We build survey aircraft to order, each for a single customer who maps quarries, farmland or coast. We need an unmanned fixed-wing aircraft that takes off and lands vertically where there is no runway.

1. It carries up to 2 kg of payload. The usual one is a mapping camera of 0.62 kg that looks straight down: body 100 x 74 x 43 mm, lens 56 mm across, two M3 threads 80 mm apart. Customers may bring another camera, and fitting it must not need new tooling.
2. Take-off mass stays within the legal 25 kg. We aim for 19.8 kg without fuel, with the usual camera on board.
3. With that camera it cruises near 25 m/s for three hours. At full mass it can hover for four minutes per flight.
4. Electric lift, if used, runs at 44.4 V to suit our chargers, and draws no more than 4,700 W in hover.
5. It stands a 3.8 g pull-up at full mass, and a 2 m/s touchdown on a hard pad without lasting bend.
6. Assembled, it fits our hangar rack: 3.3 m span, 2.6 m length, 0.85 m height.
7. It travels in a van, with no piece longer than 1.7 m. Wings and tail come off without tools; hand tools are fine for the rest.
8. A person beside it can stop every propeller drive without opening a hatch.
9. It works outdoors in full sun and dust. Spilled or leaked fuel must not soak the structure or collect inside.
10. We sell about 40 a year. It is a premium product, but tooling has to pay back over that number.
11. Our own airframe shop will make it. The shop cannot lay up laminate shells and has no heat-treatment furnace.

# The design

**What the brief asks of the structure**

At 25 kg the aircraft weighs 245 N. Four lift rotors would carry 61 N each in hover. I allow 100 N each for control, which is 1.6 times the weight in all. At 3.8 g each wing panel carries 390 N after its own weight is taken off. A 2 m/s touchdown brings ½ x 25 x 2² = 50 J to the legs.

**1. Lift on batteries, cruise on petrol**

- A multicopter at 4.7 kW needs 14 kWh for three hours, which is 87 kg of lithium packs at 161 Wh/kg.
- A battery wing does better. At an assumed lift-to-drag ratio of 10 it needs 24.5 N x 25 m/s / 0.65 = 0.94 kW, but three hours of that is still about 17.5 kg of packs.
- Three litres of petrol weigh about 2.2 kg. So a 60 cc, 3 kW engine drives cruise, and two six-cell 10 Ah packs in series serve the hover and start the engine.
- Tilting rotors would save motors but add bearings and actuators that both flight modes depend on. Four fixed rotors have one moving part each.

**2. Pusher, two booms and a closed tail**

- An engine in the nose would blow exhaust over the camera window, so it goes at the stern. Packs in the nose balance it.
- The booms stand 528 mm from the centre line. The rear rotors' inner tips then pass the pusher's disc by about 65 mm.
- A flat tailplane with two fins would take an elevator and two rudders. An inverted V ties the boom ends together and needs two.
- Wing area is 0.8 m². At 25 m/s and full mass the lift coefficient is 245 / (0.61 x 625 x 0.8) = 0.80.

**3. Yaw without large thrust changes**

Propeller drag alone gives little yaw. The rear motors lean outward by 8 degrees, so each newton of thrust change also acts sideways, 0.59 m from the centre. A change of 3.4 N a rotor gives 3.4 x (2 x 0.082 + 4 x 0.030) = 1 N m. Upright motors would give 0.4 N m.

The front arms droop 17 degrees and carry their motors underneath. Those blades run 189 mm above the ground, clear up to 18 degrees of bank.

**4. Wings that unlatch but do not twist**

- Carbon joiners of 25 and 16 mm cross the fuselage, and two draw latches hold each root shut. If the larger joiner took everything, 390 N x 0.664 m = 259 N m on 770 mm³ gives 336 MPa.
- The rotors twist the wing in hover. A 31 mm carbon torque tube runs from root to boom. With an estimated 1,800 N m² of torsional stiffness, a 50 N m pitch input turns the boom by 50 x 0.36 / 1,800 = 0.01 rad, or 0.6 degrees.
- Skins are 1 mm ABS over plywood ribs, filled with poured foam so that they do not buckle.

**5. Booms from stock tube**

The tubes are 30 x 28 mm carbon, with a section modulus of 639 mm³. Full rear thrust gives 100 N x 0.448 m = 45 N m at the saddle, and a fully deflected tail about 50 N m. Together they make 149 MPa. One M5 bolt and two M4 screws hold each saddle to a solid nylon rib in the wing. The tail tubes slip onto turned ferrules, under collars with clamp levers.

**6. A plywood box inside a soft shell**

A load-bearing ABS fuselage would creep in the sun. Two plywood side plates, 132 mm apart, therefore carry tank, packs, camera, legs and engine, and the 1.4 mm shell mainly closes the shape. The 125 mm wide tank fits between them. The camera sits on its own laser-cut plate on silicone mounts, so another camera that fits the bay needs only a new plate.

**7. Legs that spring cold**

- Each pair is one bow of 6 mm 7075-T6. The inside bend radius of 60 mm strains the surface by 6 / 126 = 4.8%, so it bends without a furnace.
- The bows hang on shoulder screws and rubber cushions, so their middles flex too. Nylon glides let the feet slide apart; gripping feet would turn the bow into a stiff arch.
- If the main bow lands first, I estimate 660 N a foot at a 0.24 m lever. On the 372 mm³ left at the holes that is 426 MPa, against a yield of 503.
- The main feet stand 25 mm ahead of the wing's trailing edge. With the batteries out, the balance point is an estimated 34 mm ahead of it, so the aircraft should just stand, to be checked once it is weighed. With the camera out too it can tip onto its tail, so a trestle must first go under a tail boom.

**8. Drives against their loads**

| Axis | Needs | Has |
|---|---|---|
| Lift rotor | 1.85 N m at 61 N, 3 N m at 100 N (estimates) | direct motor, 1.9 N m rated and 3 N m peak; 60 A controller for 58 A; almost no margin, to be tested |
| Pusher | 110 N at full power | 5 N m engine; four isolators at 24 to 31 N of thrust each |
| Aileron, ruddervator | about 0.4 N m at 30 m/s | 1.96 N m servo x 1.33 horn ratio = 2.6 N m at stall |
| Throttle | light carburettor shaft | 1.96 N m servo, equal arms |

**9. Current, fuel and stopping**

- An arming plug on the right side takes the packs off the rotors. A switch on the left cuts the ignition.
- Each wing has an 80 A slow fuse. Plus and minus leads run side by side, so the compass in the nose sees little of their field.
- One half of each wing and boom connector floats in a rubber boot, so its pins carry no structural load.
- Fuel hoses are nitrile. The tank bay has belly drains at both ends, and the plywood around it must be varnished, which the model does not specify yet.

**Making 40 a year**

- *Shells and skins:* vacuum-formed ABS, trimmed on a router. Injection moulds would not pay back. The shells part at their widest line so that they release. Left and right tail panels share their skins.
- *Pods, fairings, tips, saddles and hatches:* sintered PA12, which needs no tool for hollow, curved shapes.
- *Frames, decks and ribs:* laser-cut birch plywood that slots together.
- *Control surfaces:* sawn foam wedges with flat ABS facings. The aerofoil is straight there, so nothing needs forming.
- *Metal:* laser-cut plates and leg strips, turned ferrules, milled collars.
- *Bought:* tubes, engine, motors, controllers, servos, latches, propellers, packs and avionics.

**Assembly and service**

1. Tape the camera window into the lower shell, then bond in the seam strips and the plywood box with its tank. Hang the legs.
2. Fit the switches, heat shield, throttle bracket and isolators.
3. Bond on the nose and upper shell, then the sleeves and root fairings.
4. Load boards, camera and packs through the hatches; they come out the same way. Mount the engine.
5. Build the ribs into each lower wing skin, close it, add the tip and pour the foam. Add aileron, servo and boom.
6. Slide on the wings and latch them. Clamp on the tail. Fit hatches and propellers last.

The tank is built in. Its pickup and filter are changed through the rear hatch.

**Check against the brief**

The model that follows does not yet have the stop buttons and contactor, the fuel-proof coats and seals or the dust filters that I call for. They hold up its release, and so does the question about mass.

- *Payload of 2 kg, other cameras:* not shown until the aircraft is weighed. An estimated 22.9 + 1.4 = 24.3 kg leaves room for only 1 litre of fuel, and the silicone mounts are to be tested at 2 kg. Another camera must fit the bay and see through its 64 mm opening.
- *25 kg at take-off:* to be weighed. With the usual camera and 3 litres of fuel the estimate is 22.9 + 2.2 = 25.1 kg, so 0.1 kg and any further excess has to come off the fuel.
- *19.8 kg without fuel:* missed. 25 kg less 0.7 kg of fuel and 1.4 kg of extra payload leaves about 22.9 kg. Formed ABS and foam cost this mass. A question to the buyer: may the 3.1 kg excess stand, or must the airframe be made lighter?
- *Three hours at 25 m/s:* to be tested; the engine must burn under 0.95 litre an hour, as 25 kg leaves 2.1 kg for fuel.
- *Hover for four minutes:* 80% of 10 Ah at an estimated 105 A is 4.6 minutes; to be tested.
- *44.4 V and 4,700 W:* voltage met, with two 22.2 V packs in series. 105 A x 44.4 V = 4,660 W, with almost no margin; to be tested.
- *3.8 g:* to be proof-loaded. First the tube maker must confirm a strength above the joiner's 336 MPa, and the load that the wing's ABS skins can carry when hot from the sun is to be worked out.
- *2 m/s touchdown:* the sums leave 1.18 on yield; to be drop-tested. The leg holes need a look after any hard landing.
- *Assembled size:* met, at 2.95 m span, 2.33 m length with the probe, and 0.77 m height, against 3.3, 2.6 and 0.85 m.
- *Van and tools:* met. The longest pieces, fuselage and boom, are about 1.5 m against 1.7 m. Wings and tail come off by hand latches and clamp levers. Booms and propellers need keys.
- *Outside stops:* missed. No hatch is opened, but it takes both controls, one on each side, because a running generator still feeds the rotors' supply. The arming plug is also less than 0.2 m from a front rotor's disc in plan, so it is no safe emergency stop while the rotors turn. A stop button at each wing tip, clear of every disc, must cut the ignition, which stops the generator too, and open a contactor that takes the packs off rotors and starter. The contactor's rating, how it is kept from opening in flight, and the buttons' way through the root connectors, whose signal pins are all taken, are to be worked out.
- *Sun, dust and fuel:* missed as modelled. It has white paint, foam-sealed hatches and drains, but its bare plywood would soak up fuel. Besides the varnish, the shell needs a fuel-proof coat inside, because petrol attacks ABS. The hatch seals must change from EPDM, which petrol swells, to nitrile, and the air scoops need dust filters. The result is then to be tested.
- *Tooling payback:* not costed; the price of the forming moulds has to be spread over 40 aircraft before they are ordered.
- *Shop limits:* met; no laminate shells, no furnace.

The sliding feet have a price: full pusher thrust can move the aircraft, so it must be tethered for engine runs. A strap round each main leg just above the foot, drawn tight aft along the ground, stays below the propellers.

design.py (build123d, millimetres) builds the pieces and their assembly, and ends with product, the parts list, where each made piece names the folder of its shop programs. Its other words: bodies: what moves as one, the first standing still; joins: how the copies of a body hold; joints: a tree, each at 0 in the pose drawn; loops: pins that close a linkage; cables: drawn only; order: each copy with the way it comes from, and how far; show: about six seconds of the product at work; slings: cloth or cord fast to two bodies; yearly: how many are made in a year; spec: the ratings, loads, sizes and flows of such a product; drives: what moves each axis; tools: tool points with their payload; balances: it walks, flies, swims or balances. Part 1 of 4:

FILE: design.py
"""Twin-boom VTOL survey aircraft: four electric lift rotors, a petrol pusher and an inverted V tail.

x runs along the span, y forward from the wing's trailing edge, z up from the ground.
"""
import math
from functools import cache

from build123d import *


GLUE, SEAM = 0.1, 0.075  # a bond line, and half of that between two formed shells
PLY, THICK_PLY = 3, 6
PILOT, SMALL_CLEAR = 1.7, 2.4  # holes for the 2.2 tapping screws

# Aerofoil halves: slope of the straight rear part, where it ends, its handle, and the nose's poles, in chords.
WING_UPPER = (9.5, 0.4, 0.6, ((0.82, 0.115), (1, 0.055)))
WING_LOWER = (2, 0.84, 0.93, ((1, 0.03),))  # flat bottom
TAIL_HALF = (5, 0.52, 0.66, ((0.85, 0.062), (1, 0.036)))
WING_FOIL, TAIL_FOIL = (WING_UPPER, WING_LOWER), (TAIL_HALF, TAIL_HALF)
EDGE = 1.2  # half the trailing edge
SKIN = 1
NOSE_LAP, TAPE_T = 11, 0.4  # glass tape behind the leading edge's seam: how far back it reaches, and its thickness

# Wing
WING_Z, INCIDENCE = 478, 2
ROOT_X, BOOM_X, TIP_X = 168, 528, 1320
CHORDS = ((ROOT_X, 322), (BOOM_X, 305), (TIP_X, 222))
TIP_ROWS = ((TIP_X, 0, 222, 0), (1350, 0, 213, 0), (1380, 2, 190, 3), (1410, 7, 153, 8), (1440, 18, 102, 14), (1462, 32, 50, 19), (1475, 45, 10, 22))  # x, trailing edge, chord, rise
FAIRING_ROWS = ((84, -100, 428, 347), (108, -54, 443, 335), (120, -32, 450, 329), (132, -16, 463, 325), (144, -7, 472, 323), (156, -2, 477, 322), (ROOT_X, 0, WING_Z, 322))  # x, trailing edge y and z, nose y
ROOT_GAP, PLUG, FAIRING_TAIL = 0.3, 10, -43
RIB_X = (290, 410, 640, 760, 880, 990, 1150)
MAIN_JOINER, FRONT_JOINER = (205, 10, 25, 545), (278, 5, 16, 305)  # y, z, diameter, reach
SLEEVE_WALL, SLEEVE_PLAY, JOINER_WALL = 1, 0.15, 2
# The wing's main sleeve is a torque tube from the root rib to the boom. With the skins GJ is 1,800 N m2, so a full pitch input in hover, 50 N m, twists the boom 0.6 degrees.
TORQUE_TUBE, ROOT_RIB_T, HARD_POINT_W, HARD_POINT_FROM = 31, 12, 32, 60
RIB_SLOT, NOSE_WINDOW = (96, 6, 26, 10), (272, 5, 22, 12)  # y, z, length and height of the openings that the foam runs through
SPAR = (158, 7, 20)  # y, z, diameter
DUCT = (125, 8, 17)  # cable way through the ribs
ROOT_PIN = (62, 4, 6)
CONNECTOR_Z, CONNECTOR_W, CONNECTOR_H, CONNECTOR_L, LOOM_Z = 5, 30, 12, 16, -7
BOOM_SOCKET_L, BOOT_T = 21, 1.5  # one half of each connector floats in a rubber boot, so that its pins carry no load
CONTACTS = ((-10.5, 0, 5), (10.5, 0, 5), (0, 1.5, 4), *((y, z, 1.2) for y in (-4.5, 4.5) for z in (-3.5, 0, 3.5)))  # y, z and diameter: power, coax and signals
AILERON_X, AILERON_HINGE, AILERON_TRAVEL = 754, 66, 20
ROOT_LATCH_Y = (115, 275)
LATCH_W, LATCH_BASE, LATCH_SCREWS, KEEPER_SCREWS = 26, 1.2, (17, 33), (-8, -20)

# Control surfaces and their servos
FLAP_SKIN, FLAP_GAP, FLAP_END, FLAP_BEVEL, HINGE_SPAR = 0.5, 0.5, 1.5, 32, 6
PATCH_L, PATCH_W, PATCH_T = 92, 60, 0.5
BAY_Y, BAY, BAY_RIM, BAY_SCREW = 44, 60, 6, 25.5  # opening in the lower skin, ahead of the hinge
SERVO_L, SERVO_W, SERVO_H, SERVO_LUG, SERVO_SHAFT = 35.5, 15, 32.5, 6, 9
SERVO_HOLES = [(x, y) for x in (-4, 4) for y in (-21, 21)]
SERVO_X, ARM, ARM_T, ARM_LIFT = 12.5, 18, 3, 2.5
ROD, ROD_BEND, ROD_SIDE, ROD_PIN, EYE_PLAY = 2, 3, 4.7, 4.5, 0.2  # pushrods of spring wire: 650 MPa when a servo stalls

# Tail
BOOM_Z, TAIL_Y, TAIL_CHORD, TAIL_ANGLE = 450, -1215, 305, 34.5
CROWN_X, CROWN_GAP = 102, 0.4
PANEL_L = (BOOM_X - CROWN_X) / math.cos(math.radians(TAIL_ANGLE))
CROWN_Z = BOOM_Z + PANEL_L * math.sin(math.radians(TAIL_ANGLE))
PANEL_FROM, PANEL_TO = 24, 472
PANEL_MID, PANEL_SPAN = (PANEL_FROM + PANEL_TO) / 2, PANEL_TO - PANEL_FROM
RUDDER_HINGE, RUDDER_TRAVEL = 77, 25
TAIL_SPAR_Y, TAIL_SPAR_D, TAIL_DUCT_Y, TAIL_RIB_X = 205, 12, 135, (-130, -44, 44, 130)
TAIL_PINS, TAIL_LATCH_Y, PIN_D, PIN_L = (115, 245), 172, 6, 40
TAIL_ROOT_ROWS = ((0, 3, -3, 3), (35, 9, -8, 8), (80, 14, -13, 13), (140, 16.5, -16.5, 16.5), (240, 17.5, -17.5, 17.5), (310, 17, -17, 17), (343, 16.3, -16.3, 16.3))

# Booms. Rows are y, half width, bottom, top and fullness, about the boom's axis.
ROUND = 0.5523
TUBE, TUBE_BORE, SHELL = 30, 28, 1.5
TUBE_FROM, TUBE_TO, TAIL_TUBE_TO = 104, -668, -1060
FERRULE_D, FERRULE_L, FERRULE_SPIGOT, FERRULE_BORE, TUBE_SLIT = 36, 16, 45, 25, 28
COLLAR_D, COLLAR_L, COLLAR_LUG, COLLAR_SCREW, COLLAR_HOLE, COLLAR_SLIT, COLLAR_W = 38, 20, 8, 23, 4.5, 1.5, 58
REAR_ROTOR_Y, FRONT_ROTOR_Y, ROTOR_LEAN = -428, 750, 8
FAIRING_FROM, POD_FROM, POD_TO = 20, -300, -620
BOOM_ROWS = ((POD_FROM, 23, -23, 23, ROUND), (-140, 24, -24, 25, 0.62), (FAIRING_FROM, 25, -26, 26, 0.7))
POD_ROWS = ((POD_TO, 16.5, -16.5, 16.5, ROUND), (-570, 18.5, -18.5, 18, 0.57), (-520, 26, -22, 20, 0.66), (-470, 33, -25, 22, 0.76), (REAR_ROTOR_Y, 34, -26, 22, 0.8), (-365, 28, -24, 22, 0.68), (POD_FROM, 23, -23, 23, ROUND))
POD_PAD, POD_KEEL = 17, -27
ARM_DROOP, ARM_FROM, ARM_TO, ARM_START_Z = 17, 150, 702, -10  # the front arms sweep down under the wing
SADDLE_SECTIONS, DRIVER_WAY = 40, 9  # an open groove in each flank leads the driver to the saddle's screw
SADDLE_TO, ARM_POD_FROM, FRONT_PAD = 345, 590, -216  # the front blades clear the ground up to 18 degrees of bank
KNUCKLE, KNUCKLE_WALL = (88, 176), 6  # where the saddle alone carries the boom's moment, 6 MPa at 90 N m
KEY_R, KEY_D, KEY_L, KEY_PLAY = 19, 3.5, 3.5, 0.1  # a peg on each fairing and pod sets its angle on the tube
LEAD_IN = 0.6
SADDLE_GAP = 0.6  # the saddle bears on three feet of the hard point, clear of the skin
SADDLE_TOP = WING_Z - EDGE - BOOM_Z - SADDLE_GAP
BOOM_BOLT_Y, SADDLE_BOLT_X, SADDLE_BOLT_Y, SADDLE_EAR = 82, 21, 244, 8
NUT_PLATE, NUT_PLATE_Z = (16, 20, 5), 20.4  # the boom bolt draws it up against a spacer, so that no nylon is under its preload
BOLT_SPACER, LARGE_WASHER = (8, 5.3, 19), (15, 5.3, 1.2)  # outside, bore and length
BOOM_BOLT_SEAT = NUT_PLATE_Z + BOLT_SPACER[2] - SADDLE_TOP
SADDLE_FEET = ((0, BOOM_BOLT_Y, 14), (-SADDLE_BOLT_X, SADDLE_BOLT_Y, 11), (SADDLE_BOLT_X, SADDLE_BOLT_Y, 11))  # x, y, diameter
ESC_Y, ESC_Z, ESC_FACE, ESC_L, ESC_W, ESC_H, ESC_SCREW = 140, -2, 27, 66, 38, 18, 38


def arm_z(y):
    """Height of the front arm's axis over the boom's."""
    return ARM_START_Z - (y - ARM_FROM) * math.tan(math.radians(ARM_DROOP))


def arm_row(y, half, deep, full=ROUND):
    return (y, half, arm_z(y) - deep, arm_z(y) + deep, full)


SADDLE_ROWS = (BOOM_ROWS[-1], (100, 26, -29, 26, 0.75), (170, 26, -43, 26, 0.78), (245, 25, -65, 25, 0.74), (280, 24, -76, 4, 0.66), (315, 23, -86, -28, 0.58), arm_row(SADDLE_TO, 23, 25))
ARM_ROWS = (SADDLE_ROWS[-1], arm_row(470, 22, 24), arm_row(ARM_POD_FROM, 21, 23.5))
ARM_POD_ROWS = (ARM_ROWS[-1], arm_row(650, 22, 23.5, 0.6),
                *((FRONT_ROTOR_Y + y, half, FRONT_PAD + z0, FRONT_PAD + z1, full)
                  for y, half, z0, z1, full in ((-45, 31, 2, 56, 0.72), (0, 36, -6, 38, 0.8), (22, 33, -6, 28, 0.78), (36, 22, -4, 19, 0.68), (42, 9, 1, 11, ROUND))))

# Lift motors and propellers
PLATE_W, PLATE_L, PLATE_T, PLATE_X, PLATE_Y, MOTOR_CIRCLE, MOTOR_HOLE, MOTOR_SINK = 54, 46, 5, 21, 15, 30, 4.5, 9.2
MOTOR_D, MOTOR_H, MOTOR_BOSS, MOTOR_SHAFT, MOTOR_BEARINGS = 86, 28, 8, 10, (5, 19)
PROP_R, PROP_PITCH, PROP_HUB, PROP_SCREW, PROP_WASHER = 279, 188, 8, 10, 2  # 22 x 7.4 inch; taken off for transport
PUSHER_R, PUSHER_PITCH, PUSHER_HUB, PUSHER_CIRCLE, PUSHER_HOLE, SPINNER_SEAT = 254, 356, 16, 30, 4.5, 6  # 20 x 14 inch; taken off for transport
BLADE = ((0.03, 0.075), (0.1, 0.095), (0.2, 0.135), (0.33, 0.155), (0.5, 0.14), (0.7, 0.11), (0.88, 0.075), (0.97, 0.045), (1, 0.015))  # radius and chord, in radii

# Fuselage. Rows are y, half width, bottom, top, fullness and half the flat of the belly.
PARTING_Z, BELLY_Z, WALL = 375, 265, 1.4
STERN_Y, NOSE_Y, BODY_SECTIONS = -160, 1000, 40
BODY_ROWS = ((-190, 61, 312, 451, 0.56, 8), (STERN_Y, 80, 300, 466, 0.6, 20), (-120, 100, 285, 484, 0.66, 38), (-70, 115, 271, 500, 0.72, 57), (-24, 120.5, BELLY_Z, 511, 0.77, 65), (0, 122, BELLY_Z, 516, 0.79, 67),
             (100, 124, BELLY_Z, 530, 0.84, 68), (200, 124, BELLY_Z, 535, 0.84, 68), (400, 123, BELLY_Z, 536, 0.8, 68), (600, 122, BELLY_Z, 534, 0.76, 68),
             (830, 113, BELLY_Z, 504, 0.71, 66), (900, 101, 276, 477, 0.68, 50), (NOSE_Y, 70, 304, 433, 0.62, 25), (1030, 57, 316, 418, 0.6, 17))
NOSE_ROWS = ((1025, 58, 315, 420, 0.6, 17), (1048, 42, 331, 405, 0.58, 9), (1064, 24, 351, 392, 0.56, 4), (1072, 8, 367, 382, ROUND, 1))
REAR_HATCH = ((88, 215), (88, 10), (76, -100))  # corners of the right edge
FRONT_HATCH = ((86, 712), (86, 352))
NOSE_HATCH, NOSE_CATCHES = ((70, 950), (83, 870), (83, 728)), ((72, 850), (38, 936))  # over the batteries
HATCH_CORNER, HATCH_T, HATCH_GAP = 20, 1.2, 0.4
RIM_LAP, LEDGE_W, LEDGE_T, SEAL_W, SEAL_T = 6, 9, 1.6, 4, 1  # the rim under each opening, and its foam tape, squeezed from 1.5
STRIP_W, STRIP_T, SPIGOT_L, SPIGOT_T = 20, 1.2, 14, 1.6  # what laps the shells' seams from inside
RIM_WALL = 0.6  # formed walls are this much thicker toward the seam, and the frames leave room for it, which filled epoxy takes up
REAR_CATCH, FRONT_CATCH = (66, 172), (52, 374)
REAR_CLIP, FRONT_CLIP, COWL_CLIP = (91, -62), (97, 640), (-122, 415)  # x and y; the cowl's, y and z
FILLER_Y, FILLER_NECK, EARTH_Y, SCOOP, VENT = 320, 16, 282, (440, 430), (34, -2)
GNSS_Y, GNSS_Z = 1003, 394  # in the nose cone, far from the lift current
SWITCH, SYSTEM_SWITCH, ARMING = (270, 345), (560, 345), (530, 345)  # y and z on the sides
SWITCH_THREAD, ARMING_THREAD = 12, 22
OUTLET_X, OUTLET_Y, OUTLET_D = 30, -26, 16  # cooling air leaves through the belly
DRAIN_Y, DRAIN_D = (68, 326), 8  # at both ends of the tank bay's floor
PITOT_D = 8

# Frame
SIDE_X, FRAME_Y, LAP_Z, LOW_FRAME_Z = 66, (52.5, 335.5, 720), 365, 470
SIDE_OUTLINE = ((-154, 335), (-100, 305), (-30, 278), (20, 272), (800, 272), (860, 284), (945, 322), (945, 392), (830, 436), (345, 446), (298, 517), (190, 517), (160, 455), (-90, 455), (-154, 425))
SIDE_WINDOWS = ((5, 365, 66, 110), (118, 365, 100, 120), (250, 365, 120, 120), (455, 340, 190, 84), (640, 372, 110, 76), (820, 368, 140, 66))  # y, z, length, height
DECK_Z, TRAY_Z, SHELF_Z, PACK_Z, TAB = 285, 400, 315, 315, 24
TANK_DECK, BATTERY_DECK, TRAY, SHELF = (55, 333), (723, 925), (380, 564), (585, 695)
FIREWALL_TAB, FIREWALL_SLOT, SHIELD = (355, 405), 4.5, 1
LEG_T, FOOT_W, FOOT_R, LEG_BLOCK_L = 6, 22, 5, 50
LEG_BEND, BEND_SECTIONS = 10 * LEG_T, 8  # an inside radius that 7075-T6 takes cold
EDGE_BREAK = 0.3  # a chamfer mill takes this off the cut edges of the legs and the heat shield
SHOE_T, SHOE_L, SHOE_W = 1.5, 10, 25  # nylon glides over the legs' cut ends, on which the feet slide apart as the bows spring
LEG_HOLE, LEG_BOLTS = 7, [(x, y) for x in (-48, 48) for y in (-11, 11)]
# Each bow hangs on shoulder screws and rubber cushions, so that it rocks on the ends of its block and its middle springs too
LEG_BOLT_D, LEG_BOLT_L, LEG_THREAD, LEG_THREAD_L = 6, 16, 5, 9.5
LEG_WASHER, LEG_CUSHION = (18, 6.4, 1.6), (18, 6, 8)  # outside, bore and free length
CUSHION_FITTED = LEG_BOLT_L - GLUE - WALL - LEG_T - LEG_WASHER[2]  # the shoulder seats on the insert and sets the squeeze
# The bows take a landing at 2 m/s, and the main feet stand behind the balance point even with all batteries out.
MAIN_LEGS, FRONT_LEGS = (25, 110, 229, 76, 60), (802, 110, 229, 44, 28)  # y, half width under the belly, half track, the strip's width in the middle and below the bends

# Equipment. Fuelled, it balances 158 ahead of the trailing edge, and 184 with the full payload; the rotors centre on 161.
# It takes off at 25 kg at most, 1 kg of it cables, so the full payload leaves 1 l of fuel.
TANK_Y, TANK_L, TANK_W, TANK_R, STRAP_W, STRAP_T, STRAP_PITCH = 205, 220, 125, 15, 20, 1.2, 90
PACK_Y, PACK_L, PACK_W, PACK_H, PACK_SOCKET = 832, 175, 58, 65, (8, -75, 8)  # the sockets: half their pitch, y and height
PACK_LEAD_X, PACK_LEAD_Z = 97, 385  # where the lift packs' leads run aft
SYSTEM_Y, SYSTEM_L, SYSTEM_W, SYSTEM_H, PACK_CORNER = 850, 138, 43, 41, 4
BOARD_W, BOARD_L, BOARD_T, BOARD_POST, POWER_Y, CARRIER_Y = 110, 80, 2, 10, 428, 518
BOARD_HOLES = [(x, y) for x in (-50, 50) for y in (-35, 35)]
POWER_PORTS = {"battery plus": (22, 28), "battery minus": (-22, 28), "left plus": (-12, -24), "left minus": (-28, -24), "right plus": (12, -24), "right minus": (28, -24),
               "generator": (38, 3), "regulator": (38, -7), "sensor": (38, 14), "sense": (-47, 10)}
CARRIER_PORTS = {"supply A": (-34, -32), "supply B": (34, -32), "sense": (-16, -33), "generator": (16, -33), "throttle": (0, -33), "left wing": (-46, -14), "right wing": (46, -14),
                 "switch": (-46, 2), "ignition": (-46, 12), "telemetry": (-46, 23), "receiver": (46, 23), "GNSS": (46, 8), "airspeed": (30, 33), "camera": (0, 33), "backup": (15, 33)}
CAMERA_Y, LENS_D, LENS_HOLE, DAMPER_H, DAMPER_STUD, CAMERA_SCREW = 640, 56, 64, 10, 8, 40
WINDOW_D, WINDOW_TAPE_T = 77, 1.1  # the glass lies on foam tape, which lets the shell grow and shrink under it
DAMPERS = [(x, y) for x in (-57, 57) for y in (-40, 40)]

# Engine, about its crankshaft and its mounting face
CRANK_Z, ISOLATOR_L, ISOLATOR_STUD, MOUNT_T = 370, 15, 15, 6
ISOLATORS = [(x, z) for x in (-42, 42) for z in (-52, 66)]
ENGINE_Y = STERN_Y - GLUE - SHIELD - ISOLATOR_L
CYLINDER_Y, CYLINDER_FOOT, HEAD_X, ROCKER_Y, DRUM_D, DRUM_FROM, DRUM_TO = -68, 28, 72, 27, 94, -158, -198
CARB_Y, CARB_TOP, CARB_SCREW, THROTTLE_X, THROTTLE_Z, THROTTLE_TRAVEL = -78, 82, 23, 24, 50, 37.5
FILTER_Y, FILTER_Z, FILTER_NECK = 40, 148, 40
HEAD_W, PORT_X, PORT_SCREW, PORT_FLANGE, CAN_X, CAN_Z = 58, 68, 11, 3, -51, -52  # exhaust flanges under the heads
THROTTLE_SERVO_Y, BRACKET_T, BRACKET_SCREWS = -217, 3, ((-10, 402), (10, 402))  # outside the firewall, under the intake
FUEL_HOLE, LOOM_HOLES = (-18, 440), ((-55, 382), (55, 382))  # in the firewall
FUEL_BUSH, LOOM_BUSH = (9, 5.4), (16, 13)  # hole and bore

WING = Pos(0, 0, WING_Z) * Rot(INCIDENCE, 0, 0)
CROWN = Pos(0, TAIL_Y, CROWN_Z)
PANEL = Pos(CROWN_X, TAIL_Y, CROWN_Z) * Rot(0, TAIL_ANGLE, 0)
BOOM = Pos(BOOM_X, 0, BOOM_Z)
ENGINE = Pos(0, ENGINE_Y, CRANK_Z)


# ---------------------------------------------------------------- features

def tan(degrees):
    return math.tan(math.radians(degrees))


def rod(d, a, b):
    a, b = Vector(a), Vector(b)
    return Solid.make_cylinder(d / 2, (b - a).length, Plane(a, z_dir=b - a))


def block(x, y, z):
    """A block between the two values of each axis."""
    return Solid.make_box(*(abs(b - a) for a, b in (x, y, z)), Plane((min(x), min(y), min(z))))


def point(at, *local):
    return (at * Pos(*local)).position


def way(at, *local):
    return point(at, *local) - at.position


def peg(at, d, start, end):
    """A round on the z axis of a place."""
    return rod(d, point(at, 0, 0, start), point(at, 0, 0, end))


def across(y, z, d, x0, x1):
    """A round along the span."""
    return rod(d, (x0, y, z), (x1, y, z))


def lead_in(at, d):
    """The chamfer at the mouth of a bore that runs down the z axis of a place."""
    return Solid.make_cone(d / 2 - LEAD_IN, d / 2 + 2 * LEAD_IN, 3 * LEAD_IN, Plane(at * Pos(0, 0, -2 * LEAD_IN)))


def cut(*tools):
    add(list(tools), mode=Mode.SUBTRACT)


def left(piece):
    with BuildPart() as twin:
        add(piece.mirror(Plane.YZ))
    return twin.part


def sided(side, at):
    """A place on the right, or its mirror image on the left."""
    if side > 0:
        return at
    plane = Plane(at)
    origin, x, z = (Vector(-v.X, v.Y, v.Z) for v in (plane.origin, plane.x_dir, plane.z_dir))
    return Location(Plane(origin, x_dir=-x, z_dir=z))


def bezier(poles, t):
    while len(poles) > 1:
        poles = [tuple(u + (v - u) * t for u, v in zip(a, b)) for a, b in zip(poles, poles[1:])]
    return poles[0]


def on_curve(poles, axis, value):
    """The point of a curve at which one coordinate has this value."""
    low, high = (0, 1) if poles[0][axis] < poles[-1][axis] else (1, 0)
    for _ in range(40):
        low, high = ((low + high) / 2, high) if bezier(poles, (low + high) / 2)[axis] < value else (low, (low + high) / 2)
    return bezier(poles, low)


def between(rows, at):
    """The row at any station, on curves that pass through the given rows and never overshoot them."""
    rates = [[(v - u) / (b[0] - a[0]) for u, v in zip(a, b)] for a, b in zip(rows, rows[1:])]
    slopes = [rates[0], *([2 * p * q / (p + q) if p * q > 0 else 0 for p, q in zip(a, b)] for a, b in zip(rates, rates[1:])), rates[-1]]
    k = min(max(sum(row[0] <= at for row in rows) - 1, 0), len(rows) - 2)
    step = rows[k + 1][0] - rows[k][0]
    return bezier([rows[k], [v + s * step / 3 for v, s in zip(rows[k], slopes[k])], [v - s * step / 3 for v, s in zip(rows[k + 1], slopes[k + 1])], rows[k + 1]], (at - rows[k][0]) / step)


def stations(start, end, count):
    return [start + (end - start) * k / count for k in range(count + 1)]


def tangent(surface, u, v):
    """The place on a surface: z is its normal, y follows the first parameter."""
    here = Vector(surface(u, v))
    along, aside = Vector(surface(u + 0.1, v)) - here, Vector(surface(u, v + 0.1)) - here
    normal = along.cross(aside).normalized()
    return Location(Plane(here, x_dir=along.cross(normal), z_dir=normal))


# ---------------------------------------------------------------- aerofoils

def chord_at(x):
    (x0, c0), (x1, c1) = CHORDS[:2] if x < BOOM_X else CHORDS[1:]
    return c0 + (c1 - c0) * (x - x0) / (x1 - x0)


def wedge(half, y, inset=0):
    """Height of the straight rear part of an aerofoil half."""
    return EDGE + y * tan(half[0]) - inset / math.cos(math.radians(half[0]))


def nose_poles(half, chord, split=0):
    _, knee, handle, poles = half
    return [*((f * chord, wedge(half, f * chord)) for f in (knee, handle)), *((y * chord, z * chord + EDGE * (y < 1)) for y, z in poles), (chord, split)]


def foil_height(half, chord, y):
    return wedge(half, y) if y < half[1] * chord else on_curve(nose_poles(half, chord), 0, y)[1]


def foil_side(half, chord, spot, inset=0, aft=0, split=0):
    """One half as a line and a curve, from aft to the nose; spot puts a y and a height into space."""
    poles, points, ways = nose_poles(half, chord, split), [], []
    speeds = [(b[0] - a[0], b[1] - a[1]) for a, b in zip(poles, poles[1:])]
    for t in stations(0, 1, 10):
        (y, z), (dy, dz) = bezier(poles, t), bezier(speeds, t)
        points.append(spot(y + inset * dz / math.hypot(dy, dz), z - inset * dy / math.hypot(dy, dz)))
        ways.append((spot(dy, dz) - spot(0, 0)).normalized())
    ends = [ways[0] * (1.5 * (points[1] - points[0]).length - 0.5 * (points[2] - points[1]).length), ways[-1] * (points[-1] - points[-2]).length]
    return [Edge.make_line(spot(aft, wedge(half, aft, inset)), points[0]), Edge.make_spline(points, ends, parameters=list(range(11)), scale=False)]


def foil(kind, chord, at=Pos(), inset=0, aft=0, mitre=0):
    """A whole section in the yz plane of a place, or what a mitre of that angle makes of it."""
    upper, lower = (foil_side(half, chord, lambda y, z: point(at, up * z * tan(mitre), y, up * z), inset, aft) for half, up in zip(kind, (1, -1)))
    return Wire([*upper, *lower[::-1], Edge.make_line(lower[0] @ 0, upper[0] @ 0)])


def skin_section(half, up, chord, x, aft=0):
    outer, inner = (foil_side(half, chord, lambda y, z: Vector(x, y, up * z), inset, aft, SEAM) for inset in (0, SKIN))
    return Wire([*outer, Edge.make_line(outer[1] @ 1, inner[1] @ 1), *inner[::-1], Edge.make_line(inner[0] @ 0, outer[0] @ 0)])


def tape_section(kind, chord, x):
    """The tape's section inside the nose."""
    def side(half, up, inset):
        nose = foil_side(half, chord, lambda y, z: Vector(x, y, up * z), inset)[1]
        return nose.split(Plane.XZ.offset(NOSE_LAP - chord), Keep.BOTTOM)

    outer, inner = ([side(half, up, inset) for half, up in zip(kind, (1, -1))] for inset in (SKIN + GLUE, SKIN + GLUE + TAPE_T))
    return Wire([*outer, *inner, *(Edge.make_line(a @ 0, b @ 0) for a, b in zip(outer, inner))])


def wing_top(x, y):
    return x, y, foil_height(WING_UPPER, chord_at(x), y)


def tail_top(x, y):
    return x, y, foil_height(TAIL_HALF, TAIL_CHORD, y)


def root_latch(y):
    """On the wing's root seam, with y pointing outboard."""
    return tangent(wing_top, ROOT_X, y) * Pos(0, 0, 0.02)


def bay(kind, x, hinge):
    """On the lower skin under a hinge, with z pointing into the wing."""
    return Pos(x, hinge, -wedge(kind[1], hinge)) * Rot(-kind[1][0], 0, 0)


def hinge_line(kind, x, hinge):
    """On the upper skin at a hinge."""
    return Pos(x, hinge, wedge(kind[0], hinge)) * Rot(kind[0][0], 0, 0)


AILERON_MID, AILERON_SPAN = (AILERON_X + TIP_X) / 2, TIP_X - AILERON_X
TAIL_LATCH = tangent(tail_top, 0, TAIL_LATCH_Y) * Pos(0, 0, 0.02)
UNDER_WING = WING.inverse() * BOOM * Pos(0, 0, SADDLE_TOP)  # the saddle's top, in the wing's frame


# ---------------------------------------------------------------- lofted bodies

def quarter(row, top, mid=None):
    """Poles of the right upper or lower quarter of a section, from its widest line to its crown or belly."""
    _, half, z0, z1, full, *flat = row
    x, z = (0, z1) if top else (flat[0] if flat else 0, z0)
    lean, full = (tan(1.5), full if top else 0.6) if flat else (0, full)
    mid = PARTING_Z if flat else (z0 + z1) / 2
    return [(half, mid), (half - lean * abs(z - mid) * full, mid + (z - mid) * full), (x + (half - x) * full, z), (x, z)]


def inner_row(rows, y, wall):
    row, ahead = between(rows, y), between(rows, y + 0.1)
    half, z0, z1 = (row[k] + sign * wall * math.hypot(1, (ahead[k] - row[k]) / 0.1) for k, sign in ((1, -1), (2, 1), (3, -1)))
    return (y, half, z0, z1, *row[4:])


def ring(row):
    """A closed section across y."""
    edges = [Edge.make_bezier(*(Vector(side * x, row[0], z) for x, z in quarter(row, top))) for side, top in ((1, True), (-1, True), (-1, False), (1, False))]
    if len(row) > 5:
        edges.insert(3, Edge.make_line(edges[2] @ 1, edges[3] @ 1))
    return Wire(edges)


@cache
def hull(rows, wall=0, start=None, end=None, count=14):
    """A smooth body along y, or the room inside its wall."""
    start, end = rows[0][0] if start is None else start, rows[-1][0] if end is None else end
    return Solid.make_loft([ring(inner_row(rows, y, wall)) for y in stations(start, end, count)])


def fuselage(wall=0):
    return hull(BODY_ROWS, wall, count=BODY_SECTIONS)


def deck(x, y):
    return x, y, on_curve(quarter(between(BODY_ROWS, y), True), 0, x)[1]


def flank(y, z):
    return on_curve(quarter(between(BODY_ROWS, y), z > PARTING_Z), 1, z)[0], y, z


def on_deck(x, y):
    """On the fuselage's top, with y pointing outboard."""
    return tangent(deck, x, y) * Pos(0, 0, GLUE)


def on_flank(y, z):
    """On the fuselage's right side, with y pointing forward."""
    return tangent(flank, y, z) * Pos(0, 0, GLUE)


def both(at):
    return [sided(side, at) for side in (-1, 1)]


# ---------------------------------------------------------------- wing

def sleeve_d(joiner):
    return joiner[2] + 2 * SLEEVE_WALL


WING_SLEEVES = ((MAIN_JOINER, TORQUE_TUBE), (FRONT_JOINER, sleeve_d(FRONT_JOINER)))


def wing_skin(half, up):
    with BuildPart() as skin:
        add(Solid.make_loft([skin_section(half, up, chord_at(x), x) for x in (ROOT_X + ROOT_GAP, BOOM_X, TIP_X - GLUE)], ruled=True))
        cut(block((AILERON_X, TIP_X + 5), (-5, AILERON_HINGE + FLAP_GAP), (-30, 30)))
    return skin.part


def bay_opening(kind, x, hinge):
    """The servo's opening, on the lower skin."""
    with BuildSketch(Plane(bay(kind, x, hinge))) as opening:
        with Locations((0, BAY_Y)):
            RectangleRounded(BAY + 0.6, BAY + 0.6, 4)
    return opening.sketch


def socket_opening(x):
    """For the boom's socket, on the lower skin."""
    with BuildSketch(Plane(bay(WING_FOIL, x, DUCT[0]))) as opening:
        RectangleRounded(CONNECTOR_H + 3, CONNECTOR_W + 3, 3)
    return opening.sketch


# Holes in the wing's skins as place and diameter
UPPER_SKIN_HOLES = [(root_latch(y) * Pos(0, along), SMALL_CLEAR) for y in ROOT_LATCH_Y for along in LATCH_SCREWS] + [(UNDER_WING * Pos(0, BOOM_BOLT_Y, 19), LARGE_WASHER[0] + 1)]
LOWER_SKIN_HOLES = [(UNDER_WING * Pos(x, y) * Rot(180, 0, 0), d + 1) for x, y, d in SADDLE_FEET]


@cache
def make_right_upper_skin():
    with BuildPart() as skin:
        add(wing_skin(WING_UPPER, 1))
        cut(*(peg(at, d, -4, 4) for at, d in UPPER_SKIN_HOLES))
    return skin.part


@cache
def make_right_lower_skin():
    with BuildPart() as skin:
        add(wing_skin(WING_LOWER, -1))
        for opening in (bay_opening(WING_FOIL, AILERON_MID, AILERON_HINGE), socket_opening(BOOM_X)):
            extrude(opening, 3, both=True, mode=Mode.SUBTRACT)
        cut(*(peg(at, d, -4, 4) for at, d in LOWER_SKIN_HOLES))
    return skin.part


def make_left_upper_skin():
    return left(make_right_upper_skin())


def make_left_lower_skin():
    return left(make_right_lower_skin())


def rib_face(kind, chord, aft):
    """A rib's outline, with the chord along the sketch's x."""
    return Face(foil(kind, chord, Plane.YZ.location.inverse(), SKIN + GLUE, aft))


def short_rib_face(kind, chord, aft):
    """The same, ending behind the nose tape."""
    return rib_face(kind, chord, aft).split(Plane.YZ.offset(chord - NOSE_LAP - 1), Keep.BOTTOM)


def front_window(x):
    """Of the ribs outboard of the joiner: y, z, length and height."""
    return (chord_at(x) + 148) / 2, 5, chord_at(x) - 204, 14


def wing_rib(x, thickness=PLY):
    root, chord = x < RIB_X[0], chord_at(x + thickness / 2)
    with BuildPart() as rib:
        with BuildSketch(Plane.YZ):
            add((rib_face if root else short_rib_face)(WING_FOIL, chord, AILERON_HINGE + FLAP_GAP + HINGE_SPAR + GLUE if x > AILERON_X else 24))
            with Locations(SPAR[:2]):
                Circle(SPAR[2] / 2 + GLUE, mode=Mode.SUBTRACT)
            for joiner, outside in WING_SLEEVES:
                if x < joiner[3]:
                    with Locations(joiner[:2]):
                        Circle(outside / 2 + GLUE, mode=Mode.SUBTRACT)
            if root:
                with Locations((DUCT[0], CONNECTOR_Z)):
                    Rectangle(CONNECTOR_W + 2 * GLUE, CONNECTOR_H + 2 * GLUE, mode=Mode.SUBTRACT)
                with Locations(ROOT_PIN[:2]):
                    Circle(ROOT_PIN[2] / 2 + GLUE / 2, mode=Mode.SUBTRACT)
            else:
                with Locations(DUCT[:2]):
                    Circle(DUCT[2] / 2, mode=Mode.SUBTRACT)
                with Locations(RIB_SLOT[:2]):
                    SlotOverall(*RIB_SLOT[2:], mode=Mode.SUBTRACT)
                if x > MAIN_JOINER[3]:
                    with Locations(front_window(x)[:2]):
                        SlotOverall(*front_window(x)[2:], mode=Mode.SUBTRACT)
        extrude(amount=thickness / 2, both=True)
    return rib.part


ROOT_RIB_X, BAYS_FROM, BAYS_TO = ROOT_X + ROOT_GAP + ROOT_RIB_T / 2, ROOT_X + ROOT_GAP + ROOT_RIB_T + GLUE, TIP_X - PLUG - GLUE


def make_root_rib():
    return wing_rib(ROOT_RIB_X, ROOT_RIB_T)


def make_wing_rib_a():
    return wing_rib(RIB_X[0])


def make_wing_rib_b():
    return wing_rib(RIB_X[1])


def make_wing_rib_c():
    return wing_rib(RIB_X[2])


def make_wing_rib_d():
    return wing_rib(RIB_X[3])


def make_wing_rib_e():
    return wing_rib(RIB_X[4])


def make_wing_rib_f():
    return wing_rib(RIB_X[5])


def make_wing_rib_g():
    return wing_rib(RIB_X[6])


def connector_room(at, length, wall=0):
    """For a connector that stands on the z axis of a place."""
    x, y = (size / 2 + wall + GLUE for size in (CONNECTOR_H, CONNECTOR_W))
    return block((-x, x), (-y, y), (-1, length)).moved(at)


def make_hard_point():
    """The rib that the boom is bolted to, solid between the feet: 22 MPa at most with full elevator at 3.8 g."""
    under, half = Pos(-BOOM_X, 0, 0) * UNDER_WING, HARD_POINT_W / 2
    with BuildPart() as rib:
        extrude(Plane.YZ * short_rib_face(WING_FOIL, chord_at(BOOM_X + half), HARD_POINT_FROM), half, both=True)
        add(block((-27, 27), (SADDLE_BOLT_Y - 8, SADDLE_BOLT_Y + 8), (SADDLE_GAP + SKIN + GLUE + 0.05, 15)).moved(under))
        add([peg(under * Pos(x, y), d, 0, 3) for x, y, d in SADDLE_FEET])
        with BuildSketch(Plane.YZ):
            with Locations(NOSE_WINDOW[:2]):
                SlotOverall(*NOSE_WINDOW[2:])
            for y, z, d in (SPAR, (*MAIN_JOINER[:2], TORQUE_TUBE), (*DUCT[:2], DUCT[2] - 2 * GLUE)):
                with Locations((y, z)):
                    Circle(d / 2 + GLUE)
        extrude(amount=30, both=True, mode=Mode.SUBTRACT)
        bolt = under * Pos(0, BOOM_BOLT_Y)
        cut(peg(bolt, BOLT_SPACER[0] + GLUE, -1, 30), peg(bolt, LARGE_WASHER[0] + 1, BOOM_BOLT_SEAT, 30), connector_room(under * Pos(0, DUCT[0]), BOOM_SOCKET_L))
        cut(*(peg(under * Pos(x, SADDLE_BOLT_Y), 5, -1, 13) for x in (-SADDLE_BOLT_X, SADDLE_BOLT_X)))
    return rib.part


WING_STATIONS = (BAYS_FROM, BOOM_X, BAYS_TO)
CONDUITS = ((ROOT_X + CONNECTOR_L + 4, BOOM_X - HARD_POINT_W / 2 + 6), (BOOM_X + HARD_POINT_W / 2 - 6, RIB_X[5] + PLY / 2))


@cache
def make_right_nose_tape():
    """Laid into the lower skin's nose and cured as a lip, which lines up the upper skin and laps the seam."""
    with BuildPart() as tape:
        add(Solid.make_loft([tape_section(WING_FOIL, chord_at(x), x) for x in WING_STATIONS], ruled=True))
    return tape.part


def make_left_nose_tape():
    return left(make_right_nose_tape())


@cache
def make_right_wing_foam():
    """Rises in the bays while the wing is shut in its jig, and keeps the skins from buckling up to 30 MPa. Plugs keep the servo's bay and the root plug free."""
    def wall(x, thickness, opening, start=0):
        with BuildPart() as taken:
            with BuildSketch(Plane.YZ.offset(x)):
                with Locations((start, 0)):
                    Rectangle(400, 100, align=(Align.MIN, Align.CENTER))
                with Locations(opening[:2]):
                    SlotOverall(*(size - 2 * GLUE for size in opening[2:]), mode=Mode.SUBTRACT)
            extrude(amount=thickness / 2 + GLUE, both=True)
        return taken.part

    tubes = [(*SPAR, TIP_X), (*DUCT, RIB_X[5] + 5), (*ROOT_PIN, ROOT_X + PIN_L / 2), *((*joiner[:2], outside, joiner[3]) for joiner, outside in WING_SLEEVES)]
    with BuildPart() as foam:
        add(Solid.make_loft([foil(WING_FOIL, chord_at(x), Pos(x, 0, 0), SKIN + GLUE, 24) for x in WING_STATIONS], ruled=True))
        with BuildSketch():
            Polygon(*((x, chord - NOSE_LAP - 1) for x, chord in CHORDS), (TIP_X, 400), (ROOT_X, 400), align=None)
        extrude(amount=50, both=True, mode=Mode.SUBTRACT)
        cut(*(wall(x, PLY, front_window(x) if x > MAIN_JOINER[3] else RIB_SLOT) for x in RIB_X), wall(BOOM_X, HARD_POINT_W, NOSE_WINDOW, HARD_POINT_FROM - GLUE))
        cut(block((BOOM_X - 28, BOOM_X + 28), (SADDLE_BOLT_Y - 9, SADDLE_BOLT_Y + 9), (-20, 6)), block((AILERON_X - 1, TIP_X), (0, AILERON_HINGE + FLAP_GAP + HINGE_SPAR + GLUE), (-50, 50)))
        cut(block((RIB_X[5], AILERON_MID + BAY / 2 + BAY_RIM + 1), (0, AILERON_HINGE + BAY_Y + BAY / 2 + BAY_RIM + 1), (-50, 50)))
        cut(block((ROOT_X, CONDUITS[0][0]), (DUCT[0] - CONNECTOR_W / 2 - 1, DUCT[0] + CONNECTOR_W / 2 + 1), (-50, 50)))
        cut(*(block((-7, 7), (0, LATCH_SCREWS[1] + 6), (-9, 5)).moved(root_latch(y)) for y in ROOT_LATCH_Y))
        cut(*(across(y, z, d + 2 * GLUE, ROOT_X, end + GLUE) for y, z, d, end in tubes))
    return foam.part


def make_left_wing_foam():
    return left(make_right_wing_foam())


@cache
def make_right_wing_tip():
    def section(x, inset=0):
        _, y, chord, rise = between(TIP_ROWS, x)
        return foil(WING_FOIL, chord, Pos(x, y, rise), inset, 12 * inset)

    with BuildPart() as tip:
        add(Solid.make_loft([section(x) for x in stations(TIP_X, TIP_ROWS[-1][0], 12)]))
        extrude(Plane.YZ.offset(TIP_X) * rib_face(WING_FOIL, chord_at(TIP_X), AILERON_HINGE + FLAP_GAP), PLUG, dir=(-1, 0, 0))
        cut(Solid.make_loft([section(x, 1.3) for x in stations(TIP_X + 2, TIP_X + 122, 8)]))
        with BuildSketch(Plane.YZ.offset(TIP_X - PLUG)):
            with Locations(SPAR[:2]):
                Circle(SPAR[2] / 2 + GLUE)
            with Locations((112, 6)):
                SlotOverall(58, 12)
            with Locations((190, 5)):
                SlotOverall(34, 14)
        extrude(amount=PLUG + 3, mode=Mode.SUBTRACT)
    return tip.part


def make_left_wing_tip():
    return left(make_right_wing_tip())


def keeper_seat(at):
    """Stock under a latch's keeper, and the room and pilot holes that it needs."""
    return (block((-7, 7), (KEEPER_SCREWS[1] - 5, -1), (-8, -0.5)).moved(at),
            [block((-LATCH_W / 2 - 0.5, LATCH_W / 2 + 0.5), (KEEPER_SCREWS[1] - 6, 2), (0, 9)).moved(at), *(peg(at * Pos(0, y), PILOT, -9.5, 1) for y in KEEPER_SCREWS)])


@cache
def make_right_root_fairing():
    def section(x, inset=0):
        _, y, z, nose = between(FAIRING_ROWS, x)
        nose = point(WING, 0, nose, 0)
        run, rise = nose.Y - y, nose.Z - z
        return foil(WING_FOIL, math.hypot(run, rise), Pos(x, y, z) * Rot(math.degrees(math.atan2(rise, run)), 0, 0), inset, 12 * inset)

    inboard = FAIRING_ROWS[0][0]
    joiners = [(*j[:2], sleeve_d(j) + 2 * GLUE) for j in (MAIN_JOINER, FRONT_JOINER)]
    seats = [keeper_seat(WING * root_latch(y)) for y in ROOT_LATCH_Y]
    socket = WING * Pos(ROOT_X, DUCT[0], CONNECTOR_Z) * Rot(0, -90, 0)
    with BuildPart() as room:
        add(Solid.make_loft([section(x, 1.8) for x in stations(inboard + 1, ROOT_X - 4, 8)]))
        cut(*(across(y, z, d + 4, 70, 170).moved(WING) for y, z, d in joiners), across(*ROOT_PIN[:2], 11, ROOT_X - 22, 170).moved(WING))
        cut(*(stock for stock, _ in seats), connector_room(socket, CONNECTOR_L - 1, BOOT_T + 1.5))
    with BuildPart() as fairing:
        add(Solid.make_loft([section(x) for x in stations(inboard, ROOT_X, 8)]))
        cut(room.part)
        cut(fuselage(-GLUE), block((0, ROOT_X), (-100, FAIRING_TAIL), (300, 600)))
        cut(*(across(*joiner, 70, 170).moved(WING) for joiner in joiners), across(*ROOT_PIN[:2], ROOT_PIN[2] + 0.3, ROOT_X - 24, 170).moved(WING), connector_room(socket, CONNECTOR_L, BOOT_T))
        for _, room_and_holes in seats:
            cut(*room_and_holes)
    return fairing.part


def make_left_root_fairing():
    return left(make_right_root_fairing())


def make_latch_pad():
    """Backs the skin under a latch."""
    with BuildPart() as pad:
        with BuildSketch():
            with Locations((0, sum(LATCH_SCREWS) / 2)):
                Rectangle(12, LATCH_SCREWS[1] - LATCH_SCREWS[0] + 8)
        extrude(amount=-6.5)
        chamfer(pad.edges().filter_by(Axis.Y).group_by(Axis.Z)[0], 4)
        with Locations(*((0, y) for y in LATCH_SCREWS)):
            Hole(PILOT / 2)
    return pad.part


# ---------------------------------------------------------------- control surfaces

def flap_outline(kind, hinge):
    """The core: a wedge whose nose is bevelled away under the hinge."""
    upper, lower = kind
    nose = hinge - FLAP_GAP
    chin = nose - (wedge(upper, hinge) + wedge(lower, hinge)) * tan(FLAP_BEVEL)
    return [(0, -wedge(lower, 0, FLAP_SKIN)), (chin, -wedge(lower, chin, FLAP_SKIN)), (nose, wedge(upper, nose, FLAP_SKIN)), (0, wedge(upper, 0, FLAP_SKIN))]

def spar_outline(kind, hinge):
    aft, fore = hinge + FLAP_GAP, hinge + FLAP_GAP + HINGE_SPAR
    return [(y, up * wedge(half, y, SKIN + GLUE)) for y, half, up in ((aft, kind[1], -1), (fore, kind[1], -1), (fore, kind[0], 1), (aft, kind[0], 1))]


def strip(outline, length):
    with BuildPart() as piece:
        with BuildSketch(Plane.YZ):
            Polygon(*outline, align=None)
        extrude(amount=length / 2, both=True)
    return piece.part


def flap_skin(kind, hinge, span, corner):
    """A flat facing, from the trailing edge to that corner of the core."""
    outline = flap_outline(kind, hinge)
    with BuildPart() as facing:
        with BuildSketch():
            Rectangle(span - 2 * FLAP_END, math.dist(outline[corner], outline[0 if corner == 1 else 3]), align=(Align.CENTER, Align.MIN))
        extrude(amount=FLAP_SKIN)
    return facing.part


def make_aileron_core():
    return strip(flap_outline(WING_FOIL, AILERON_HINGE), AILERON_SPAN - 2 * FLAP_END)


def make_aileron_top():
    return flap_skin(WING_FOIL, AILERON_HINGE, AILERON_SPAN, 2)


def make_aileron_bottom():
    return flap_skin(WING_FOIL, AILERON_HINGE, AILERON_SPAN, 1)


def make_aileron_spar():
    return strip(spar_outline(WING_FOIL, AILERON_HINGE), AILERON_SPAN - 2 * PLUG - 2)


def make_ruddervator_core():
    return strip(flap_outline(TAIL_FOIL, RUDDER_HINGE), PANEL_SPAN - 2 * FLAP_END)


def make_ruddervator_top():
    return flap_skin(TAIL_FOIL, RUDDER_HINGE, PANEL_SPAN, 2)


def make_ruddervator_bottom():
    return flap_skin(TAIL_FOIL, RUDDER_HINGE, PANEL_SPAN, 1)


def make_ruddervator_spar():
    return strip(spar_outline(TAIL_FOIL, RUDDER_HINGE), PANEL_SPAN - 2 * PLUG - 2)


def make_hinge_patch():
    with BuildPart() as patch:
        with BuildSketch():
            Rectangle(PATCH_L, PATCH_W)
        extrude(amount=PATCH_T)
    return patch.part


# A servo lies on its cover with the shaft along the span and the arm out through a slot
COVER_T, FRAME_T = 2.2, 5.5
SERVO_Z, LINK_X = COVER_T + SERVO_W / 2, SERVO_X + ARM_LIFT + ARM_T / 2
SHAFT_Y, LINK_Z = BAY_Y + SERVO_SHAFT, SERVO_Z - ARM
SERVO_IN_BAY = Pos(SERVO_X, BAY_Y, SERVO_Z) * Rot(0, 90, 0)
BAY_SCREWS = [(x, BAY_Y + y) for x in (-BAY_SCREW, BAY_SCREW) for y in (-BAY_SCREW, BAY_SCREW)]


def make_servo_frame():
    with BuildPart() as frame:
        with BuildSketch(Plane.XY.offset(SKIN + GLUE)):
            with Locations((0, BAY_Y)):
                RectangleRounded(BAY + 2 * BAY_RIM, BAY + 2 * BAY_RIM - 2, 5)
                RectangleRounded(43, BAY - 6, 2, mode=Mode.SUBTRACT)
                RectangleRounded(BAY - 4, 43, 2, mode=Mode.SUBTRACT)
            with Locations(*BAY_SCREWS):
                Circle(PILOT / 2, mode=Mode.SUBTRACT)
        extrude(amount=FRAME_T)
        with BuildSketch():
            with Locations((0, BAY_Y)):
                RectangleRounded(BAY + 0.6, BAY + 0.6, 4)
        extrude(amount=COVER_T, mode=Mode.SUBTRACT)
    return frame.part


def servo_posts(at):
    """Two posts under a servo's lugs, with their pilot holes."""
    add([block((-SERVO_W / 2, SERVO_W / 2), (end * 18, end * 25), (-SERVO_LUG - 9, -SERVO_LUG - 2)).moved(at) for end in (-1, 1)])
    cut(*(peg(at * Pos(x, y), PILOT, -SERVO_LUG - 10, 0) for x, y in SERVO_HOLES))


def make_servo_cover():
    with BuildPart() as cover:
        with BuildSketch():
            with Locations((0, BAY_Y)):
                RectangleRounded(BAY - 0.4, BAY - 0.4, 4)
            with Locations((LINK_X, SHAFT_Y)):
                RectangleRounded(ARM_T + 2, 26, 1.5, mode=Mode.SUBTRACT)
            with Locations(*BAY_SCREWS):
                Circle(SMALL_CLEAR / 2, mode=Mode.SUBTRACT)
        extrude(amount=COVER_T)
        add([block((-21, 0), (BAY_Y + end * 18, BAY_Y + end * 25), (1, 5)) for end in (-1, 1)])
        servo_posts(SERVO_IN_BAY)
    return cover.part


def make_horn():
    with BuildPart() as horn:
        with BuildSketch():
            with Locations((0, -25)):
                RectangleRounded(22, 26, 4)
        extrude(amount=-1.5)
        with BuildSketch(Plane.YZ):
            Polygon((-34, -1), (-1, LINK_Z - 3), (1, LINK_Z + 3), (-13, -1), align=None)
            with Locations((0, LINK_Z)):
                Circle(3.4)
                Circle((ROD + EYE_PLAY) / 2, mode=Mode.SUBTRACT)
        extrude(amount=ARM_T / 2, both=True)
    return horn.part


def bent_wire(d, radius, *corners):
    """corners: y and z."""
    with BuildPart() as wire:
        with BuildLine(Plane.YZ) as path:
            FilletPolyline(*corners, radius=radius)
        with BuildSketch(Plane(path.wire() @ 0, z_dir=path.wire() % 0)):
            Circle(d / 2)
        sweep(path=path.wire())
    return wire.part


def link(length):
    """Both ends are bent over into pins, which go into the eyes from one side."""
    return bent_wire(ROD, ROD_BEND, (0, -ROD_PIN), (0, ROD_SIDE), (length, ROD_SIDE), (length, -ROD_PIN))


def make_pushrod():
    return link(SHAFT_Y)


THROTTLE_ROD = THROTTLE_SERVO_Y - ENGINE_Y - CARB_Y


def make_throttle_rod():
    return link(THROTTLE_ROD)


# ---------------------------------------------------------------- tail

TAIL_AFT = RUDDER_HINGE + FLAP_GAP


def tail_skin(up):
    return Solid.extrude(Face(skin_section(TAIL_HALF, up, TAIL_CHORD, GLUE - PANEL_SPAN / 2, TAIL_AFT)), (PANEL_SPAN - 2 * GLUE, 0, 0))


def make_upper_tail_skin():
    with BuildPart() as skin:
        add(tail_skin(1))
    return skin.part


def make_lower_tail_skin():
    with BuildPart() as skin:
        add(tail_skin(-1))
        extrude(bay_opening(TAIL_FOIL, 0, RUDDER_HINGE), 3, both=True, mode=Mode.SUBTRACT)
    return skin.part


@cache
def tail_rib_holes():
    with BuildSketch() as holes:
        with Locations((TAIL_SPAR_Y, 0)):
            Circle(TAIL_SPAR_D / 2 + GLUE)
        with Locations((TAIL_DUCT_Y + 16, 0)):
            SlotOverall(76, 14)
        with Locations((247, 0)):
            SlotOverall(56, 17)
    return holes.sketch


def make_tail_rib():
    with BuildPart() as rib:
        extrude(Plane.YZ * short_rib_face(TAIL_FOIL, TAIL_CHORD, TAIL_AFT + HINGE_SPAR + GLUE), PLY / 2, both=True)
        extrude(Plane.YZ * tail_rib_holes(), PLY, both=True, mode=Mode.SUBTRACT)
    return rib.part


TAIL_TAPE_L = PANEL_SPAN - 2 * (PLUG + GLUE)


def make_tail_nose_tape():
    with BuildPart() as tape:
        extrude(Face(tape_section(TAIL_FOIL, TAIL_CHORD, 0)), TAIL_TAPE_L / 2, both=True)
    return tape.part


def tail_plug(at, outward):
    """The spigot that the skins are bonded over, with the spar's seat and the cable's way."""
    plane = Plane(at * Plane.YZ.location)
    extrude(plane * rib_face(TAIL_FOIL, TAIL_CHORD, TAIL_AFT), PLUG, dir=way(at, outward, 0, 0))
    extrude(plane.offset(-4 * outward) * tail_rib_holes(), PLUG + 4, dir=way(at, outward, 0, 0), mode=Mode.SUBTRACT)


def crown(side):
    """Half of the flat top, with the crease down to the sloping panel."""
    panel = CROWN.inverse() * PANEL

    def body(inset):
        ends = ((Pos(CROWN_GAP + 1.5 * inset, 0, 0), 0), (Pos(CROWN_X, 0, 0), TAIL_ANGLE / 2), (panel * Pos(PANEL_FROM - 1.5 * inset, 0, 0), 0))
        return Solid.make_loft([foil(TAIL_FOIL, TAIL_CHORD, at, inset, 14 * inset, mitre) for at, mitre in ends], ruled=True)

    screws = [sided(side, TAIL_LATCH * Pos(0, y)) for y in (LATCH_SCREWS if side > 0 else KEEPER_SCREWS)]
    with BuildPart() as room:
        add(body(1.1))
        cut(*(block((0, PIN_L / 2 + 1), (y - 5, y + 5), (-30, 30)) for y in TAIL_PINS), *(peg(at, 7, -9, 1) for at in screws))
    with BuildPart() as half:
        add(body(0))
        cut(room.part)
        tail_plug(panel * Pos(PANEL_FROM, 0, 0), 1)
        cut(*(across(y, 0, PIN_D + (GLUE if side > 0 else 0.3), -1, PIN_L / 2 + 3) for y in TAIL_PINS), *(peg(at, PILOT, -10, 1) for at in screws))
        with BuildSketch(Plane.YZ):
            with Locations((sum(TAIL_PINS) / 2 + 20, 0)):
                SlotOverall(60, 14)
        extrude(amount=4, mode=Mode.SUBTRACT)
    return half.part


def make_right_tail_crown():
    return crown(1)


def make_left_tail_crown():
    return left(crown(-1))


@cache
def make_right_tail_root():
    """Sleeves the boom's end and carries the foot of the panel."""
    rows = tuple((*row, ROUND) for row in TAIL_ROOT_ROWS)
    foot = Rot(0, TAIL_ANGLE, 0) * Pos(PANEL_TO - PANEL_L, 0, 0)
    tube_end = TAIL_TUBE_TO - TAIL_Y
    with BuildPart() as root:
        with BuildSketch():
            with BuildLine():
                side = Spline(*((row[1], row[0]) for row in rows))
                Polyline(side @ 1, (0, rows[-1][0]), (0, 0), side @ 0)
            make_face()
        revolve(axis=Axis.Y)
        extrude(Face(foil(TAIL_FOIL, TAIL_CHORD, foot, aft=0.5)), PANEL_L - PANEL_TO - 1, dir=way(foot, 1, 0, 0))
        extrude(Face(foil(TAIL_FOIL, TAIL_CHORD, foot * Pos(2, 0, 0), 1.2, 20)), PANEL_L - PANEL_TO - 21, dir=way(foot, 1, 0, 0), mode=Mode.SUBTRACT)
        tail_plug(foot, -1)
        cut(rod(TUBE + 2 * GLUE, (0, tube_end, 0), (0, rows[-1][0] + 1, 0)), rod(22, (0, 75, 0), (0, tube_end + 1, 0)))
        cut(across(TAIL_DUCT_Y, 0, 12, 10, PANEL_L - PANEL_TO).moved(foot))
    return root.part


def make_left_tail_root():
    return left(make_right_tail_root())


# ---------------------------------------------------------------- booms

def arm_bore(d, start, end):
    return rod(d, (0, start, arm_z(start)), (0, end, arm_z(end)))


def boom_bore(d, start, end):
    return rod(d, (0, start, 0), (0, end, 0))


def lead_way(start, end):
    """A notch under the boom's tube for the motor leads."""
    return block((-9.5, 9.5), (start, end), (-30, 0)) & boom_bore(TUBE + 11, start, end)


def bulkhead(y):
    return block((-50, 50), (y - 1.5, y + 1.5), (-300, 50))


def slab(start, end):
    return block((-50, 50), (start, end), (-300, 50))


def boom_key(y, lean=0):
    """Over the boom's tube at a butt, with z pointing forward."""
    return Rot(0, lean, 0) * Pos(0, y, KEY_R) * Rot(-90, 0, 0)


def arm_key(y):
    """Over the front arm at a butt, with z pointing up the arm."""
    return Pos(0, y, arm_z(y) + KEY_R / math.cos(math.radians(ARM_DROOP))) * Rot(90 - ARM_DROOP, 0, 0)


def key(at):
    add([peg(at, KEY_D, -2, KEY_L - LEAD_IN), Solid.make_cone(KEY_D / 2, KEY_D / 2 - LEAD_IN, LEAD_IN, Plane(at * Pos(0, 0, KEY_L - LEAD_IN)))])


def key_seat(at):
    cut(peg(at, KEY_D + KEY_PLAY, -2, KEY_L + 1.5))


def mouth(y, way):
    """The lead-in of the boom tube's bore, in a face that looks that way along y."""
    return lead_in(Pos(0, y, 0) * Rot(-90 * way, 0, 0), TUBE + 2 * GLUE)


ESC_AT = Pos(ESC_FACE, ESC_Y, ESC_Z) * Rot(0, 90, 0)
BOOM_PLUG_AT, BOOM_FACE = (Pos(0, DUCT[0], SADDLE_TOP) * turn for turn in (Rot(180, 0, 0), Rot(0, 90, 0)))  # with z, and with x, pointing into the saddle


def driver_ways(width, top):
    """The grooves under the saddle's ears, open to the outside at their full width."""
    with BuildSketch(Plane.XY.offset(top)) as grooves:
        with Locations((0, SADDLE_BOLT_Y)), GridLocations(2 * SADDLE_BOLT_X + width, 0, 2, 1):
            SlotCenterToCenter(width, width)
    return grooves.sketch
